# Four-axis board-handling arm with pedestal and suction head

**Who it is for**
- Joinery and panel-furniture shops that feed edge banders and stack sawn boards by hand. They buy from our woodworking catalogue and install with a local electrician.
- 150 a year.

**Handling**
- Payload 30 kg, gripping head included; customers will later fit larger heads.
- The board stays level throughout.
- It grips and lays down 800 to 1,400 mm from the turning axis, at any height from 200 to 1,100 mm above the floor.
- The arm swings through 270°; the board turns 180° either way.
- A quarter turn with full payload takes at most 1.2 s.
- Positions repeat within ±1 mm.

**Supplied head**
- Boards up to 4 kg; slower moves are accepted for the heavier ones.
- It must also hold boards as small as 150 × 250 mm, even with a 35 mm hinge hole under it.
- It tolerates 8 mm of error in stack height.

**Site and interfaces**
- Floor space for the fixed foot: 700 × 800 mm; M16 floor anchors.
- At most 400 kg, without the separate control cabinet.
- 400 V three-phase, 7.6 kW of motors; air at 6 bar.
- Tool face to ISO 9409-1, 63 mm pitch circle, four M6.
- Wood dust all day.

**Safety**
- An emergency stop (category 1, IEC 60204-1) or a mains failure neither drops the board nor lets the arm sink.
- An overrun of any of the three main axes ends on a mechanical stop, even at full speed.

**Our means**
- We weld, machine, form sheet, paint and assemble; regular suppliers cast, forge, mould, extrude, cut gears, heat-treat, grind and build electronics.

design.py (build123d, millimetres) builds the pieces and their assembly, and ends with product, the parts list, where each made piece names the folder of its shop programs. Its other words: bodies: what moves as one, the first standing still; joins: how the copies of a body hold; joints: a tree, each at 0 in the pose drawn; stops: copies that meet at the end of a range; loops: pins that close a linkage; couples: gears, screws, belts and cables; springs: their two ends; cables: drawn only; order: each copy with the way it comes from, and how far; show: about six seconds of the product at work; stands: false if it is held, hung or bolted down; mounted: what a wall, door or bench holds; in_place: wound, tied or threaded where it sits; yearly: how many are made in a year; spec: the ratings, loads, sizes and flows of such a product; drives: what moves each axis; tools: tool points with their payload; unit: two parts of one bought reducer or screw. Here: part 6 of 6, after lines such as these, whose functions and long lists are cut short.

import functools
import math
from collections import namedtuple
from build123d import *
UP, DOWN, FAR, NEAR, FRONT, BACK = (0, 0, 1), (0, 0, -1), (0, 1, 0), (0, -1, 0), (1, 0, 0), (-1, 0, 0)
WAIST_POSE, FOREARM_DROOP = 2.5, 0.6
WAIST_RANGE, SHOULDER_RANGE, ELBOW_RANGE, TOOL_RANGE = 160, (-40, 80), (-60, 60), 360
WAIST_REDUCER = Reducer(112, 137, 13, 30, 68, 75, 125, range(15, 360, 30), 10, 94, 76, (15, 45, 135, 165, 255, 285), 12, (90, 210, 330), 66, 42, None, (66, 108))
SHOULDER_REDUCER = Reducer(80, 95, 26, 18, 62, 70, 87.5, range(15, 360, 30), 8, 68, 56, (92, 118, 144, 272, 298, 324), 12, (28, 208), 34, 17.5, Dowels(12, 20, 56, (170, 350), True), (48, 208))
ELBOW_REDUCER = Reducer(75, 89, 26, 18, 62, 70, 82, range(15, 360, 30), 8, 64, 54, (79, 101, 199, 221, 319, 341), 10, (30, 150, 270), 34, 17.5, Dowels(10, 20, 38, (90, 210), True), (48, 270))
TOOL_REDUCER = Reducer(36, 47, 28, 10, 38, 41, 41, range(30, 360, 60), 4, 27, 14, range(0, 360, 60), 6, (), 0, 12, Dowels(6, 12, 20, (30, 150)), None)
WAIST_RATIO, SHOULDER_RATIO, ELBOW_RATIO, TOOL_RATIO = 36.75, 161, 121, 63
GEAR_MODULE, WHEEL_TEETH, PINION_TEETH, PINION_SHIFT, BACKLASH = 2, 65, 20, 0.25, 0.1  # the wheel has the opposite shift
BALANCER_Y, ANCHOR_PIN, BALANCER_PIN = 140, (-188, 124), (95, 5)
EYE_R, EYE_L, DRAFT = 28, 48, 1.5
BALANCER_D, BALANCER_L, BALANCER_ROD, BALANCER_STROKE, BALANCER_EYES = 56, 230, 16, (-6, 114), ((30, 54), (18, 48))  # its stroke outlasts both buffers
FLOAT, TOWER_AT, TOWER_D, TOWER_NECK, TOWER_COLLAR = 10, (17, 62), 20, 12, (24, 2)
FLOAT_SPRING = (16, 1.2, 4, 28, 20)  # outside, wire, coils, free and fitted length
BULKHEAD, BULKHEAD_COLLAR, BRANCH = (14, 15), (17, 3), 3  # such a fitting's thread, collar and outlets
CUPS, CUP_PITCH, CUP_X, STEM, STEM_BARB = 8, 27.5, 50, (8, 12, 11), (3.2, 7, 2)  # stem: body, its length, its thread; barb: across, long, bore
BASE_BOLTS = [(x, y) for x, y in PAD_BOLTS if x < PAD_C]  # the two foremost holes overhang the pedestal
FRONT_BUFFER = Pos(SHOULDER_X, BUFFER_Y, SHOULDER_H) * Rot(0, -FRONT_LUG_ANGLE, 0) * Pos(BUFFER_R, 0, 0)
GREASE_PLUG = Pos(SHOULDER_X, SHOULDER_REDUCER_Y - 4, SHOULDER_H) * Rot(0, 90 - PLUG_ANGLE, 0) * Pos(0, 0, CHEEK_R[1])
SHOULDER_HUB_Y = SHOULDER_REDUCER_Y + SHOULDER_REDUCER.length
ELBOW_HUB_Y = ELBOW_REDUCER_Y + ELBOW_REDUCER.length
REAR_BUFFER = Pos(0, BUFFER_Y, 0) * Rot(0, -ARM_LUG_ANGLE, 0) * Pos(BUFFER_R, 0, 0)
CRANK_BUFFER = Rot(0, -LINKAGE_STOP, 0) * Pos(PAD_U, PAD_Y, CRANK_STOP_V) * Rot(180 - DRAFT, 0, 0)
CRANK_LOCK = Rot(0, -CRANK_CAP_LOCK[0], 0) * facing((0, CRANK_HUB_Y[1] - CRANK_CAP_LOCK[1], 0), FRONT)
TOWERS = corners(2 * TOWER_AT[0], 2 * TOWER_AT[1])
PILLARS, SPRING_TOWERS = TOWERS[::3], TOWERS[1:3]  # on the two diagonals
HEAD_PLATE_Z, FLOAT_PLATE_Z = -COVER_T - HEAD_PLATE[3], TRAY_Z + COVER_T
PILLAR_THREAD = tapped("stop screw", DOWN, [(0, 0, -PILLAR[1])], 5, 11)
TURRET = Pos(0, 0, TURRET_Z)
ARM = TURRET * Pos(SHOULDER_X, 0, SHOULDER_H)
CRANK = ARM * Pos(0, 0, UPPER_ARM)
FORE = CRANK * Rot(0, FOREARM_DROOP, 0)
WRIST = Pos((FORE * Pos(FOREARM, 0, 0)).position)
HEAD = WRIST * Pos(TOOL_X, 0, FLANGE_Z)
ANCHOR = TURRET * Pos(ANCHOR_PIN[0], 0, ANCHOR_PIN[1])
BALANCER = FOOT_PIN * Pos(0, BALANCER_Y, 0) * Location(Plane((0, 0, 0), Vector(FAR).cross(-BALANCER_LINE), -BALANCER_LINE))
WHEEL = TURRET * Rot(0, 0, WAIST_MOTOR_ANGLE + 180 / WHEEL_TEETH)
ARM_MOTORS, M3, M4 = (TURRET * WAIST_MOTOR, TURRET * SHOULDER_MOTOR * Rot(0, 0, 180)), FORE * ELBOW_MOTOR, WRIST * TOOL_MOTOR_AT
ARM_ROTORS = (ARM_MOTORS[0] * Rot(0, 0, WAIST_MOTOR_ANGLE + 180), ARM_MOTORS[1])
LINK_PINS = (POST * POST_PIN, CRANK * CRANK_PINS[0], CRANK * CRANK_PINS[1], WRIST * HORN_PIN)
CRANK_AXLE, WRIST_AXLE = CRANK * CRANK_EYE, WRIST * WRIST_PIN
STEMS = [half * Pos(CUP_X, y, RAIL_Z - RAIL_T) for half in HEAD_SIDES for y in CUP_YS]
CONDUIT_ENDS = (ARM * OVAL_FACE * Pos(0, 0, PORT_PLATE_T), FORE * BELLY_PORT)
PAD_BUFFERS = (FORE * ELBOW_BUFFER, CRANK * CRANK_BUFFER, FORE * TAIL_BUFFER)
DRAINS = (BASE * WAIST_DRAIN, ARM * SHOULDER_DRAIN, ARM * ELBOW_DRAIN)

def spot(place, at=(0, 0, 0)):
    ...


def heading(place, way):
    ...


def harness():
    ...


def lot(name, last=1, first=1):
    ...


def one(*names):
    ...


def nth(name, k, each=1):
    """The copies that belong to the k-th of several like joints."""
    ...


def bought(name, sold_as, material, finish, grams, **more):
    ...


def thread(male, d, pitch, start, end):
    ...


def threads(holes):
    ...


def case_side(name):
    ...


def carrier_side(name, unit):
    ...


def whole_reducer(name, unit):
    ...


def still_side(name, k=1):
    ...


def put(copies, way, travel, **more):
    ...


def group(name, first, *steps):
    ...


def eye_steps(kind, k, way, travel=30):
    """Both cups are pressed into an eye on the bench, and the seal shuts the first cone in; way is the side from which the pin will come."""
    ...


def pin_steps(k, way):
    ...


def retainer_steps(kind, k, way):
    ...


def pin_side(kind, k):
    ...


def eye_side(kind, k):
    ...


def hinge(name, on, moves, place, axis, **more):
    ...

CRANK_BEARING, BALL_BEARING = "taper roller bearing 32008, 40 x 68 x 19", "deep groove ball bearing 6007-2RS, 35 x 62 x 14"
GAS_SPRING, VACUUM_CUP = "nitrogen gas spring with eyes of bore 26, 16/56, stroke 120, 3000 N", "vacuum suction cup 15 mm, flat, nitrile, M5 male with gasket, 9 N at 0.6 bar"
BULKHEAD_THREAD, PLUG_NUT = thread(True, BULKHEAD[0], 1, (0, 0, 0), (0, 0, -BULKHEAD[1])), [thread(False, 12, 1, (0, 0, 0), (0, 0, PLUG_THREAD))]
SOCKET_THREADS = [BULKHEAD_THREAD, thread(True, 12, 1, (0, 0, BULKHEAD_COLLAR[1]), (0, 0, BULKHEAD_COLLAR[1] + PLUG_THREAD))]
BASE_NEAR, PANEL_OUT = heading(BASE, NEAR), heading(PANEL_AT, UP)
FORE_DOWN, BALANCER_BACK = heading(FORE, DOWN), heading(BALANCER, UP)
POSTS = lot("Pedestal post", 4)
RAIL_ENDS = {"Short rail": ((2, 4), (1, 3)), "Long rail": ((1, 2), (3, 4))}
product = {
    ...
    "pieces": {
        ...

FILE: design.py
        **bought("Crank bearing cup", CRANK_BEARING, "bearing steel 100Cr6", "ground steel", 89), **bought("Crank bearing cone", CRANK_BEARING, "bearing steel 100Cr6", "ground steel", 181),
        **bought("Crank seal", "rotary shaft seal 50 x 68 x 7, type A, nbr", "rubber", "black rubber", 26),
        **bought("Link seal", "rotary shaft seal 25 x 40 x 7, type A, nbr", "rubber", "black rubber", 11.8),
        **bought("Axle seal", "rotary shaft seal 35 x 52 x 7, type A, nbr", "rubber", "black rubber", 17.9),
        **bought("Tube seal", "rotary shaft seal 60 x 80 x 8, type A, nbr", "rubber", "black rubber", 38),
        **bought("Head union", "push-in bulkhead elbow M14x1, swivelling, 6 mm tube to two of 4 mm, 10 bar", "brass", "nickel", 34, threads=[BULKHEAD_THREAD]),
        **bought("Head socket", "M12 panel socket, 8 poles, 30 V 2 A, bulkhead M14x1, with two leads", "brass", "nickel", 26, threads=SOCKET_THREADS),
        **bought("Wrist union", "push-in bulkhead elbow M14x1, swivelling, 6 mm tube on both sides, 10 bar", "brass", "nickel", 34, threads=[BULKHEAD_THREAD]),
        **bought("Wrist socket", "M12 panel socket, 8 poles, 30 V 2 A, bulkhead M14x1, with crimp contacts", "brass", "nickel", 24, threads=SOCKET_THREADS),
        **bought("Coil plug", "M12 angled plug, keyed, 8 poles, 30 V 2 A", "zinc", "#303032 paint", 22, threads=PLUG_NUT),
        **bought("Fitting nut", "lock nut M14x1, 21 across flats", "brass", "nickel", 14, threads=[thread(False, BULKHEAD[0], 1, (0, 0, 0), (0, 0, 7))]),
        **bought("Ball bush", "linear ball bush 8 x 15 x 45, long, 431 N", "bearing steel", "ground steel", 31),
        **bought("Guide pillar", "guide pillar 8 h6 x 70 with head, press seat 10 x 8, end tapped M5, hardened to 60 HRC and ground", "bearing steel 100Cr6", "ground steel", 34, threads=threads(PILLAR_THREAD)),
        **bought("Float washer", "large washer ISO 7093 M5, 5.3 x 15 x 1", "steel", "zinc steel", 1.21),
        **bought("Ejector", "vacuum ejector manifold with normally open supply valve, normally shut blow-off valve, non-return valve, filter, vacuum switch and 8 ports with flow check valves, 24 V 3 W, 6 bar",
                 "PBT and aluminium", "light grey plastic", 280),
        **bought("Cup fitting", VACUUM_CUP, "brass", "nickel", 2.1, threads=[thread(True, 5, 0.8, (0, 0, 0), (0, 0, 4.5))]),
        **bought("Suction cup", VACUUM_CUP, "nitrile rubber", "light grey rubber", 0.46, flexible=True),
    },
    "bodies": {
        "frame": one("Floor plate", "Base"),
        "turret": one("Turret", "Tube seal", "Grommet ring", "Tube grommet", "Stop dog", "Shoulder buffer", "Link post", "Post cap", "Anchor pin", "Pinion bearing outer") + lot("Grease plug", 4) + lot("Motor O-ring", 2) + case_side("Waist reducer") + case_side("Shoulder reducer")
        + lot("Waist case screw", 12) + lot("Shoulder case screw", 12) + lot("Dog screw", 2) + lot("Dog dowel", 2) + still_side("Arm motor", 1) + still_side("Arm motor", 2) + lot("Arm motor screw", 8)
        + lot("Power plug", 2) + lot("Encoder plug", 2) + lot("Post screw", 4) + lot("Post dowel", 2) + pin_side("Link", 1) + lot("Anchor ear", 2) + lot("Ear screw", 4)
        + one("Shelf clip", "Shelf clip screw", "Conduit plate", "Conduit elbow") + lot("Conduit plate screw", 2),
        "waist gear": one("Waist reducer input", "Centre gear") + lot("Centre gear screw", 6),
        "waist rotor": one("Arm motor rotor", "Arm motor key", "Waist pinion", "Pinion screw", "Pinion bearing inner", "Pinion circlip"),
        "shoulder rotor": ["Arm motor rotor-2", "Arm motor key-2", "Shoulder reducer input-1"],
        "upper arm": one("Upper arm", "Foot pin", "Lock screw", "Elbow stub") + lot("Hub washer", 6) + ["Shoulder buffer-2"] + carrier_side("Shoulder reducer", SHOULDER_REDUCER) + carrier_side("Elbow reducer", ELBOW_REDUCER)
        + lot("Shoulder carrier screw", 6) + lot("Elbow carrier screw", 6) + pin_side("Crank", 1) + lot("Shoulder dowel", 2) + lot("Elbow dowel", 2) + lot("Outlet O-ring", 3, 2) + lot("Grease plug", 9, 8)
        + one("Conduit holder", "Oval cover", "Conduit fitting") + ["Conduit elbow-2"] + lot("Holder screw", 2) + lot("Oval cover screw", 2),
        "balancer rod": one("Balancer rod") + nth("Balancer bearing", 2, 2),
        "balancer cylinder": one("Balancer cylinder") + nth("Balancer bearing", 1, 2),
        "forearm": one("Forearm", "Elbow buffer", "Forearm cover", "Wrist cap", "Window grommet", "Flank grommet") + ["Power plug-3", "Encoder plug-3", "Motor O-ring-3"] + lot("Grease plug", 6, 5) + case_side("Elbow reducer") + lot("Elbow case screw", 12) + still_side("Elbow motor")
        + lot("Elbow motor screw", 4) + lot("Cover screw", 4) + nth("Buffer screw", 1, 2) + nth("Buffer screw", 3, 2) + ["Elbow buffer-3", "Conduit fitting-2"] + eye_side("Axle", 1),
        "elbow rotor": ["Elbow motor rotor-1", "Arm motor key-3", "Elbow reducer input-1"],
        "rear link": one("Rear link") + eye_side("Link", 1) + eye_side("Link", 2) + lot("Screwed cap", 2) + lot("Cap screw", 12),
        "crank": one("Bell crank", "Crank cap", "Crank cap screw") + ["Elbow buffer-2"] + nth("Buffer screw", 2, 2) + eye_side("Crank", 1) + pin_side("Link", 2) + pin_side("Link", 3),
        "front link": one("Front link") + ["Plain cap-1", "Link seal-5"] + eye_side("Link", 3) + eye_side("Link", 4),
        "wrist": one("Wrist", "Wrist pin", "Cable guard", "Cable guide", "Tool power plug", "Wrist clip", "Wrist clip screw") + ["Wrist cap-2", "Plain cap-2", "Encoder plug-4"] + lot("Wrist pin screw", 6) + pin_side("Axle", 1) + pin_side("Link", 4)
        + lot("Guard screw", 2) + lot("Guide screw", 2) + still_side("Tool motor") + lot("Tool motor screw", 4) + case_side("Tool reducer") + lot("Tool case screw", 6)
        + one("Wrist union", "Wrist socket", "Coil clip", "Coil clip screw") + ["Coil plug-2"],
        "tool rotor": one("Tool motor rotor", "Tool motor key", "Tool reducer input"),
        "tool": one("Tool flange", "Tool dowel", "Head cover", "Head plate", "Centring ring", "Head union", "Head socket", "Coil plug") + carrier_side("Tool reducer", TOOL_REDUCER) + lot("Flange screw", 6) + lot("Head screw", 4)
        + lot("Flange dowel", 2) + lot("Fitting nut", 2) + lot("Guide pillar", 2) + lot("Float washer", 2) + lot("Float screw", 2) + lot("Float spring", 4) + one("Head clip spacer", "Head clip screw") + ["Coil clip-2"],
        "suction plate": one("Floating plate", "Head tray") + lot("Guide tower", 2) + lot("Spring tower", 2) + lot("Ball bush", 2) + lot("Ejector", 2) + lot("Ejector screw", 4) + lot("Cup rail", 2) + lot("Rail screw", 6)
        + [copy for name in ("Cup stem", "Stem nut", "Cup fitting", "Suction cup") for copy in lot(name, 2 * CUPS)],
    },
    "joins": [
        # the pedestal is MAG welded
        *[[post, f"{end} plate-1", "weld"] for post in POSTS for end in ("Floor", "Top")],
        *[[f"{name}-{k + 1}", POSTS[end - 1], "weld"] for name, ends in RAIL_ENDS.items() for k in range(4) for end in ends[k % 2]],
        *[[rail, "Top plate-1", "weld"] for name in RAIL_ENDS for rail in lot(name, 4, 3)],  # along both edges, since the robot's feet pull the plate up between the posts
        *[[f"Gusset-{k + 1}", other, "weld"] for k in range(8) for other in (POSTS[k // 2], "Floor plate-1")],
        *[[copy, "Top plate-1", "press"] for copy in one("Base dowel", "Diamond dowel")],
        *[[copy, "Base-1", "press"] for copy in one("Pointer dowel", "Pointer diamond dowel", "Foot seal")],
        *[[copy, "Head plate-1", "press"] for copy in lot("Guide pillar", 2)],
        ["Pinion bearing inner-1", "Waist pinion-1", "press"],
        *[[copy, "Turret-1", "press"] for copy in lot("Post dowel", 2) + lot("Dog dowel", 2) + one("Tube seal", "Grommet ring")],
        *[[copy, "Battery lid-1", "weld"] for copy in lot("Standoff", 6)],
        *[[copy, eye, "press"] for kind, k, eye in (("Link", 1, "Rear link-1"), ("Link", 2, "Rear link-1"), ("Link", 3, "Front link-1"), ("Link", 4, "Front link-1"), ("Crank", 1, "Bell crank-1"), ("Axle", 1, "Forearm-1"))
          for copy in eye_side(kind, k)],
        *[[copy, f"{unit} reducer carrier-1", "press"] for name, unit in (("Shoulder", "Shoulder"), ("Elbow", "Elbow"), ("Flange", "Tool")) for copy in lot(f"{name} dowel", 2)],
        *[[copy, eye, "press"] for k, eye in enumerate(one("Balancer cylinder", "Balancer rod"), 1) for copy in nth("Balancer bearing", k, 2)],
        *[[copy, holder, "press"] for copy, holder in zip(lot("Ball bush", 2), lot("Guide tower", 2))],
        *[[copy, "Floating plate-1", "press"] for copy in lot("Guide tower", 2) + lot("Spring tower", 2)],
        *[[copy, holder, "press"] for copy, holder in (("Stop pin-1", "Base-1"), ("Stop sleeve-1", "Stop pin-1"), ("Post cap-1", "Link post-1"), ("Plain cap-1", "Front link-1"),
                                                       ("Plain cap-2", "Wrist-1"), ("Link seal-5", "Front link-1"), ("Wrist cap-1", "Forearm-1"), ("Wrist cap-2", "Wrist-1"),
                                                       ("Tool dowel-1", "Tool flange-1"), ("Centring ring-1", "Head plate-1"))],
        *[[f"{copy}-1", f"{holder}-1", "snap"] for copy, holder in (("Tube collar", "Cable tube"), ("Tube grommet", "Grommet ring"), ("Blanking plug", "Base"), ("Window grommet", "Forearm"),
                                                                    ("Flank grommet", "Forearm"), ("Pinion circlip", "Waist pinion"))],
    ],
    # Shoulder and elbow each have their whole range, but the controller also keeps their sum between -17 and 105: at -21 and at 107 a buffer meets the crank's lug,
    # the second 5 degrees before the forearm would reach the tool's motor; "after" stands for that limit
    "joints": [
        hinge("waist", "frame", "turret", TURRET, UP, range=[WAIST_POSE - WAIST_RANGE, WAIST_POSE + WAIST_RANGE]),
        hinge("shoulder", "turret", "upper arm", ARM * Pos(0, SHOULDER_HUB_Y, 0), FAR, range=list(SHOULDER_RANGE), after={"elbow": 25}),
        hinge("elbow", "upper arm", "forearm", CRANK * Pos(0, ELBOW_HUB_Y, 0), FAR, range=list(ELBOW_RANGE), after={"shoulder": 45}),
        hinge("wrist pivot", "forearm", "wrist", WRIST, FAR),
        hinge("tool", "wrist", "tool", HEAD, UP, range=[-TOOL_RANGE, TOOL_RANGE]),
        {"name": "float", "type": "slide", "on": "tool", "moves": "suction plate", "at": spot(HEAD, (*PILLARS[1], HEAD_PLATE_Z - 25)), "axis": list(UP), "range": [0, FLOAT]},
        hinge("rear link", "turret", "rear link", LINK_PINS[0] * Pos(0, 0, EYE_L / 2), FAR),
        hinge("crank", "upper arm", "crank", CRANK_AXLE * Pos(0, 0, EYE_L / 2), FAR),
        hinge("front link", "crank", "front link", LINK_PINS[2] * Pos(0, 0, EYE_L / 2), FAR),
        hinge("balancer anchor", "turret", "balancer rod", ANCHOR * Pos(0, BALANCER_Y, 0), FAR),
        {"name": "balancer", "type": "slide", "on": "balancer rod", "moves": "balancer cylinder", "at": spot(BALANCER, (0, 0, BALANCER_L)), "axis": BALANCER_BACK, "range": list(BALANCER_STROKE)},
        hinge("waist gear", "turret", "waist gear", WHEEL, UP),
        hinge("waist rotor", "turret", "waist rotor", ARM_MOTORS[0], UP),
        hinge("shoulder rotor", "turret", "shoulder rotor", ARM_MOTORS[1], FAR),
        hinge("elbow rotor", "forearm", "elbow rotor", M3, FAR),
        hinge("tool rotor", "wrist", "tool rotor", M4, UP),
    ],
    "loops": [
        {"between": ["rear link", "crank"], "at": spot(LINK_PINS[1], (0, 0, EYE_L / 2)), "axis": list(FAR)},
        {"between": ["front link", "wrist"], "at": spot(LINK_PINS[3], (0, 0, EYE_L / 2)), "axis": list(FAR)},
        {"between": ["balancer cylinder", "upper arm"], "at": spot(BALANCER), "axis": list(FAR)},
    ],
    "stops": [
        {"joint": "float", "at": 0, "between": ["Ball bush-1", "Float washer-1"]}, {"joint": "float", "at": FLOAT, "between": ["Guide tower-1", "Head plate-1"]},
    ],
    "couples": [
        {"follows": "waist gear", "drive": "waist", "ratio": -WAIST_RATIO, "between": ["Waist reducer input-1", "Waist reducer crank-1"], "unit": True},
        {"follows": "waist rotor", "drive": "waist gear", "ratio": -WHEEL_TEETH / PINION_TEETH, "between": ["Waist pinion-1", "Centre gear-1"]},
        {"follows": "shoulder rotor", "drive": "shoulder", "ratio": SHOULDER_RATIO, "between": ["Shoulder reducer input-1", "Shoulder reducer crank-1"], "unit": True},
        {"follows": "elbow rotor", "drive": "elbow", "ratio": -ELBOW_RATIO, "between": ["Elbow reducer input-1", "Elbow reducer crank-1"], "unit": True},
        {"follows": "tool rotor", "drive": "tool", "ratio": -TOOL_RATIO, "between": ["Tool reducer input-1", "Tool reducer disc-1"], "unit": True},
    ],
    "springs": [{"copy": f"Float spring-{k + 1}", "from": ["tool", spot(HEAD, (x, y, HEAD_PLATE_Z))], "to": ["suction plate", spot(HEAD, (x, y, HEAD_PLATE_Z - FLOAT_SPRING[4]))]} for k, (x, y) in enumerate(TOWERS)],
    # rated: the motor's torque through its gearing at 80%, or the reducer's own rating if that is less.
    # At full reach and load the shoulder holds 1,030 N m, of which the balancer takes 280; the elbow holds 450. The brakes hold 1,900 and 1,450.
    "drives": [
        {"joint": "waist", "by": ["Arm motor stator-1", "Arm motor rotor-1"], "rated": 765, "peak": 2000, "speed": 148, "brake": True},
        {"joint": "shoulder", "by": ["Arm motor stator-2", "Arm motor rotor-2"], "rated": 1000, "peak": 2500, "speed": 111, "brake": True},
        {"joint": "elbow", "by": ["Elbow motor stator-1", "Elbow motor rotor-1"], "rated": 600, "peak": 1500, "speed": 148, "brake": True},
        {"joint": "tool", "by": ["Tool motor stator-1", "Tool motor rotor-1"], "rated": 78, "peak": 156, "speed": 285, "brake": True},
    ],
    # The payload is the arm's, head included. This head's 16 cups hold 144 N; with a margin of two and a friction of 0.5, m (g + a / 0.5) must stay under 72 N.
    # So it takes narrow boards of 2.1 kg at the arm's full speed and reach (12 m/s2), or 5 kg at 2.3 m/s2; the controller limits the acceleration by the board's weight.
    # An emergency stop keeps to that limit too: it is of category 1 (IEC 60204-1). The drives brake along the path, watched by SS1, and only at rest are torque cut and brakes dropped.
    # With a board of 5 kg the speed is held to 1 m/s, so that such a stop takes 0.45 s and 0.22 m. If the mains fail, the motors' own energy and a 24 V buffer carry the same ramp.
    "tools": [{"on": "Tool flange-1", "at": spot(HEAD), "payload_kg": 30}],
    # Supplies, all from the controller's cabinet, which also holds the four drives, the safety relay and the stop buttons (safe stop 1, then safe torque off):
    #   400 V three-phase from each drive, through the power socket: waist and shoulder motors 5.2 A, 15.6 A peak, elbow motor 4.2 A, 12.6 A peak (cables of 9, 4 x 1 + 2 x 0.5 mm2, M23 plugs);
    #     tool motor 1.4 A, 4.2 A peak (cable of 7, M12 plug). Each cable carries earth to its motor; the socket's housing earths the panel, and the base is bonded at its own screw.
    #   24 V, 3 A from the brake outputs, through the power socket and the pair in each motor's cable: three brakes of 0.8 A and one of 0.3 A, with one return pole for all.
    #   5 V, 0.15 A and RS-485 from each drive's encoder input, through the signal socket: four cables of 6, M12 plugs.
    #   3.6 V, 0.2 mA from the battery, through the backup board and its lead to the signal socket, where it joins the four encoder cables.
    #   24 V, 0.5 A through the signal socket, the 8-core cable of 5, the wrist's M12 socket and the coil: plus and return, four outputs (each ejector's supply valve and blow-off valve), and two vacuum switches back to inputs.
    #   Air at 6 bar from the inlet, through the hose of 6, the wrist's union, the coil and the head's union to both ejectors, and from each a hose of 4 to every cup of its row.
    #     To lay a board down, the supply valve shuts and the blow-off valve lets air into the cups; without power the vacuum stays on only while the air lasts, and the receiver for that is still to come.
    "cables": harness(),
    # the harness is laid with its clips, split grommets and divisible conduits, from the base upward, while the arm is built
    "order": [
        {"put": one("Floor plate")}, put(POSTS, UP, 30), put(lot("Short rail", 2), UP, 260), put(lot("Long rail", 2), UP, 260), put(lot("Short rail", 4, 3), UP, 90), put(lot("Long rail", 4, 3), UP, 90),
        put(lot("Gusset", 8), UP, 260), put("Top plate-1", UP, 30), put(one("Base dowel", "Diamond dowel"), UP, 15),
        group("waist gearing", whole_reducer("Waist reducer", WAIST_REDUCER), put("Centre gear-1", UP, 20), put(lot("Centre gear screw", 6), UP, 30)),
        group("cable tube", "Cable tube-1", {"put": one("Tube O-ring"), "in_place": "opened"}, put("Tube collar-1", DOWN, 15)),
        group("base", "Base-1", put("Deck O-ring-1", UP, 40), put("Outlet O-ring-1", UP, 40), put("Grease plug-7", heading(DRAINS[0], UP), 20), put("Stop pin-1", UP, 45), put("Stop sleeve-1", UP, 45),
              put(one("Pointer dowel", "Pointer diamond dowel"), UP, 15), put("Foot seal-1", DOWN, 20)),
        group("panel", "Connector panel-1", put(one("Power socket", "Signal socket", "Air inlet"), PANEL_OUT, 30), put(lot("Socket screw", 8), PANEL_OUT, 30), put("Air inlet nut-1", [-v for v in PANEL_OUT], 25)),
        group("battery lid", "Battery lid-1", put(lot("Standoff", 6), [-v for v in BASE_NEAR], 15), put(one("Backup board", "Encoder battery"), [-v for v in BASE_NEAR], 15), put(lot("Board screw", 6), [-v for v in BASE_NEAR], 35)),
        # the grommet ring slips in under an ear of the motor's seat, and a bolt through its bore draws it home
        group("waist", "Turret-1", {"put": one("Grommet ring"), "path": [[0, 0, 7.5], [-10, 18, 0], [0, 0, 48], [0, -240, 0]]}, put("Tube seal-1", DOWN, 70), put(lot("Dog dowel", 2), DOWN, 20),
              put("@waist gearing", DOWN, 60), put(lot("Waist case screw", 12), DOWN, 55), put("Stop dog-1", DOWN, 70), put(lot("Dog screw", 2), DOWN, 35),
              put("@base", DOWN, 60), put(lot("Waist carrier screw", 6), DOWN, 150), put("@cable tube", DOWN, 260), put(lot("Tube screw", 4), DOWN, 120),
              put("Trunk clip-1", DOWN, 100), put("Trunk clip screw-1", DOWN, 100), put("Tube grommet-1", UP, 25)),
        put("@waist", UP, 40), *[{"put": [f"Foot bolt-{k + 1}"], "path": [[0, 0, 45], [0, math.copysign(120, y), 0]]} for k, (_, y) in enumerate(BASE_BOLTS)],
        put("Earth washer-1", UP, 10), put("Earth screw-1", UP, 20), put("Zero pointer-1", UP, 15), put("Pointer screw-1", UP, 20),
        put("@panel", PANEL_OUT, 30), put(lot("Panel screw", 6), PANEL_OUT, 20), put("@battery lid", BASE_NEAR, 45), put(lot("Lid screw", 4), BASE_NEAR, 15), put("Blanking plug-1", BASE_NEAR, 15),
        put(whole_reducer("Shoulder reducer", SHOULDER_REDUCER), FAR, 80), put(lot("Shoulder case screw", 12), FAR, 50), put(lot("Shoulder dowel", 2), FAR, 20),
        put("Grease plug-1", heading(GREASE_PLUG, UP), 15), put("Grease plug-2", NEAR, 15), put(lot("Grease plug", 4, 3), UP, 15), put("Shoulder buffer-1", heading(FRONT_BUFFER, UP), 15),
        put("Shelf clip-1", UP, 30), put("Shelf clip screw-1", UP, 30), put("Conduit plate-1", FAR, 15), put(lot("Conduit plate screw", 2), FAR, 25), put("Conduit elbow-1", FAR, 20),
        group("upper arm", "Upper arm-1", put(lot("Outlet O-ring", 3, 2), NEAR, 25), put("Grease plug-8", FAR, 15), put("Grease plug-9", UP, 15), put("Shoulder buffer-2", heading(REAR_BUFFER, UP), 15)),
        put("@upper arm", FAR, 160), put(lot("Hub washer", 6), FAR, 130), put(lot("Shoulder carrier screw", 6), FAR, 160),
        put("Conduit holder-1", FAR, 15), put(lot("Holder screw", 2), FAR, 65), put("Conduit elbow-2", FAR, 20), put("Oval cover-1", NEAR, 15), put(lot("Oval cover screw", 2), NEAR, 25), put("Conduit fitting-1", NEAR, 20),
        group("pinion", "Waist pinion-1", put(one("Pinion bearing inner", "Pinion bearing outer"), UP, 65), put("Pinion circlip-1", UP, 50)),
        group("waist motor", still_side("Arm motor", 1) + ["Arm motor rotor-1"], put("Motor O-ring-1", DOWN, 45), put("Arm motor key-1", heading(ARM_ROTORS[0], FRONT), 15), put("@pinion", DOWN, 45), put("Pinion screw-1", DOWN, 70)),
        put("@waist motor", UP, 110), put(nth("Arm motor screw", 1, 4), UP, 250), put(["Power plug-1", "Encoder plug-1"], FRONT, 12),
        group("shoulder motor", still_side("Arm motor", 2) + ["Arm motor rotor-2"], put("Motor O-ring-2", FAR, 45), put("Arm motor key-2", BACK, 15)),
        put("@shoulder motor", NEAR, 50), put(nth("Arm motor screw", 2, 4), NEAR, 250), put(["Power plug-2", "Encoder plug-2"], BACK, 12),
        group("forearm", "Forearm-1", put(whole_reducer("Elbow reducer", ELBOW_REDUCER), FAR, 80), put(lot("Elbow case screw", 12), FAR, 60), put(lot("Elbow dowel", 2), FAR, 20),
              put("Elbow buffer-1", FORE_DOWN, 15), put(nth("Buffer screw", 1, 2), FORE_DOWN, 20), *eye_steps("Axle", 1, FAR), put(one("Window grommet", "Flank grommet"), NEAR, 30),
              put("Elbow buffer-3", heading(PAD_BUFFERS[2], UP), 15), put(nth("Buffer screw", 3, 2), heading(PAD_BUFFERS[2], UP), 20),
              put(lot("Grease plug", 6, 5), NEAR, 45), put("Conduit fitting-2", heading(CONDUIT_ENDS[1], UP), 20), put("Forearm cover-1", FAR, 10), put(lot("Cover screw", 4), FAR, 15)),
        put("@forearm", NEAR, 30), put("Elbow stub-1", FAR, 40), put(lot("Elbow carrier screw", 6), FAR, 70),
        group("elbow motor", still_side("Elbow motor") + ["Elbow motor rotor-1"], put("Motor O-ring-3", FAR, 45), put("Arm motor key-3", heading(FORE, FRONT), 15)),
        put("@elbow motor", NEAR, 90), put(lot("Elbow motor screw", 4), NEAR, 250), put(["Power plug-3", "Encoder plug-3"], heading(FORE, FRONT), 12),
        group("wrist", "Wrist-1", put("Wrist pin-1", NEAR, 30), put(lot("Wrist pin screw", 6), FAR, 30), put("Wrist cap-2", FAR, 10), *pin_steps(4, FAR), put("Plain cap-2", NEAR, 10),
              put("Cable guide-1", UP, 30), put(lot("Guide screw", 2), UP, 50), put(one("Wrist union", "Wrist socket"), DOWN, 30)),
        put("@wrist", FAR, 170), *retainer_steps("Axle", 1, NEAR), put("Wrist cap-1", NEAR, 10),
        # the linkage is joined and preloaded on the bench, one pivot at a time; it then slides onto the stub and the horn's pin
        group("link post", "Link post-1", *pin_steps(1, FAR), put("Post cap-1", NEAR, 10)),
        group("rear link", "Rear link-1", *eye_steps("Link", 1, NEAR), *eye_steps("Link", 2, FAR)),
        group("front link", "Front link-1", *eye_steps("Link", 3, FAR), *eye_steps("Link", 4, NEAR)),
        group("linkage", "Bell crank-1", *eye_steps("Crank", 1, NEAR, 40), *pin_steps(2, NEAR), *pin_steps(3, NEAR),
              put("Elbow buffer-2", heading(CRANK_BUFFER, UP), 15), put(nth("Buffer screw", 2, 2), heading(CRANK_BUFFER, UP), 20),
              put("@front link", NEAR, 60), *retainer_steps("Link", 3, NEAR), put("Plain cap-1", NEAR, 10),
              put("@rear link", NEAR, 60), *retainer_steps("Link", 2, NEAR), put("Screwed cap-2", NEAR, 10), put(nth("Cap screw", 2, 6), NEAR, 15),
              put("@link post", NEAR, 60), *retainer_steps("Link", 1, FAR), put("Screwed cap-1", FAR, 10), put(nth("Cap screw", 1, 6), FAR, 15)),
        {"put": ["@linkage"], "path": [[0, 60, 0], [0, 0, 40], [0, 200, 0]]}, *retainer_steps("Crank", 1, FAR), put("Crank cap-1", FAR, 15), put("Crank cap screw-1", heading(CRANK_LOCK, UP), 15),
        *retainer_steps("Link", 4, FAR)[:3], put("Link seal-5", FAR, 15), *retainer_steps("Link", 4, FAR)[3:],
        put(lot("Post dowel", 2), UP, 35), put(lot("Post screw", 4), UP, 45),
        put(whole_reducer("Tool reducer", TOOL_REDUCER), DOWN, 50), put(lot("Tool case screw", 6), DOWN, 40), put(lot("Flange dowel", 2), DOWN, 15),
        put("Tool flange-1", DOWN, 30), put(lot("Flange screw", 6), DOWN, 40), put("Tool dowel-1", DOWN, 15),
        group("tool motor", still_side("Tool motor") + ["Tool motor rotor-1"], put("Tool motor key-1", FRONT, 15)),
        put("@tool motor", UP, 130), put(lot("Tool motor screw", 4), UP, 150), put(["Tool power plug-1", "Encoder plug-4"], FRONT, 8),
        group("guard", "Cable guard-1", put("Wrist clip-1", FAR, 25), put("Wrist clip screw-1", FAR, 30)), put("@guard", NEAR, 30), put(lot("Guard screw", 2), NEAR, 15),
        group("balancer", one("Balancer cylinder", "Balancer rod"), put(lot("Balancer bearing", 4)[::2], NEAR, 25), put(lot("Balancer bearing", 4)[1::2], FAR, 25),
              put("Anchor pin-1", FAR, 75), put("Anchor ear-1", NEAR, 25), put("Anchor ear-2", FAR, 25)),

        put("@balancer", BALANCER_BACK, 480), put("Foot pin-1", FAR, 125), put("Lock screw-1", DOWN, 45), put(lot("Ear screw", 4), BACK, 40),
        # the head is built and tried on the bench, and goes onto the flange whole
        group("floating plate", "Floating plate-1", put(lot("Guide tower", 2) + lot("Spring tower", 2), DOWN, 90), put(lot("Ball bush", 2), DOWN, 70), put(lot("Float spring", 4), UP, 20), put(lot("Ejector", 2), UP, 20), put(lot("Ejector screw", 4), UP, 50)),
        *[group(f"cup rail {k}", f"Cup rail-{k}", put(nth("Cup stem", k, CUPS), DOWN, 25), put(nth("Stem nut", k, CUPS), UP, 20),
                *[put([f"Cup fitting-{n}", f"Suction cup-{n}"], DOWN, 10) for n in range((k - 1) * CUPS + 1, k * CUPS + 1)]) for k in (1, 2)],
        group("head cover", "Head cover-1", put(one("Head union", "Head socket"), UP, 20), put(lot("Fitting nut", 2), DOWN, 60)),
        group("head", "Head plate-1", put("Centring ring-1", UP, 20), put(lot("Guide pillar", 2), UP, 90), put("@floating plate", DOWN, 80), put(lot("Float washer", 2), DOWN, 30), put(lot("Float screw", 2), DOWN, 40), put("@head cover", UP, 60),
              put("Head clip spacer-1", UP, 10), put("Coil clip-2", UP, 10), put("Head clip screw-1", UP, 25),
              put("Head tray-1", DOWN, 70), put("@cup rail 1", DOWN, 15), put("@cup rail 2", DOWN, 15), put(lot("Rail screw", 6), DOWN, 70)),
        put("Coil plug-2", DOWN, 10), put("Coil clip-1", DOWN, 10), put("Coil clip screw-1", DOWN, 15), put("@head", DOWN, 30), put(lot("Head screw", 4), DOWN, 170), put("Coil plug-1", UP, 8),
    ],
    "show": [
        {"move": {"waist": -55, "shoulder": 42, "elbow": 8, "tool": 55}, "seconds": 1.3}, {"move": {"shoulder": 56, "elbow": 6, "float": 8}, "seconds": 0.7},
        {"move": {"shoulder": 12, "elbow": -6, "float": 0}, "seconds": 0.9}, {"move": {"waist": 110, "tool": -200}, "seconds": 1.5},
        {"move": {"shoulder": 34, "elbow": 36, "float": 6}, "seconds": 0.8}, {"move": {"waist": 0, "shoulder": 0, "elbow": 0, "tool": 0, "float": 0}, "seconds": 1.4},
    ],
    "stands": False,
    "mounted": one("Floor plate"),  # by eight M16 anchors of the site's; the base is levelled on its pads by the jack threads and shims
    "spec": {"grams": 350000, "volts": 400, "watts": 7600, "mates": [["Tool flange-1", "PCD 63"]],
             "flows": [{"of": "air", "bar": 0.8, "in": spot(STEMS[0], (0, 0, -STEM[1] - 8)), "out": spot(STEMS[0], (0, 0, STEM[2] + STEM_BARB[1] - 1)), "bore": 1.8}]},
}
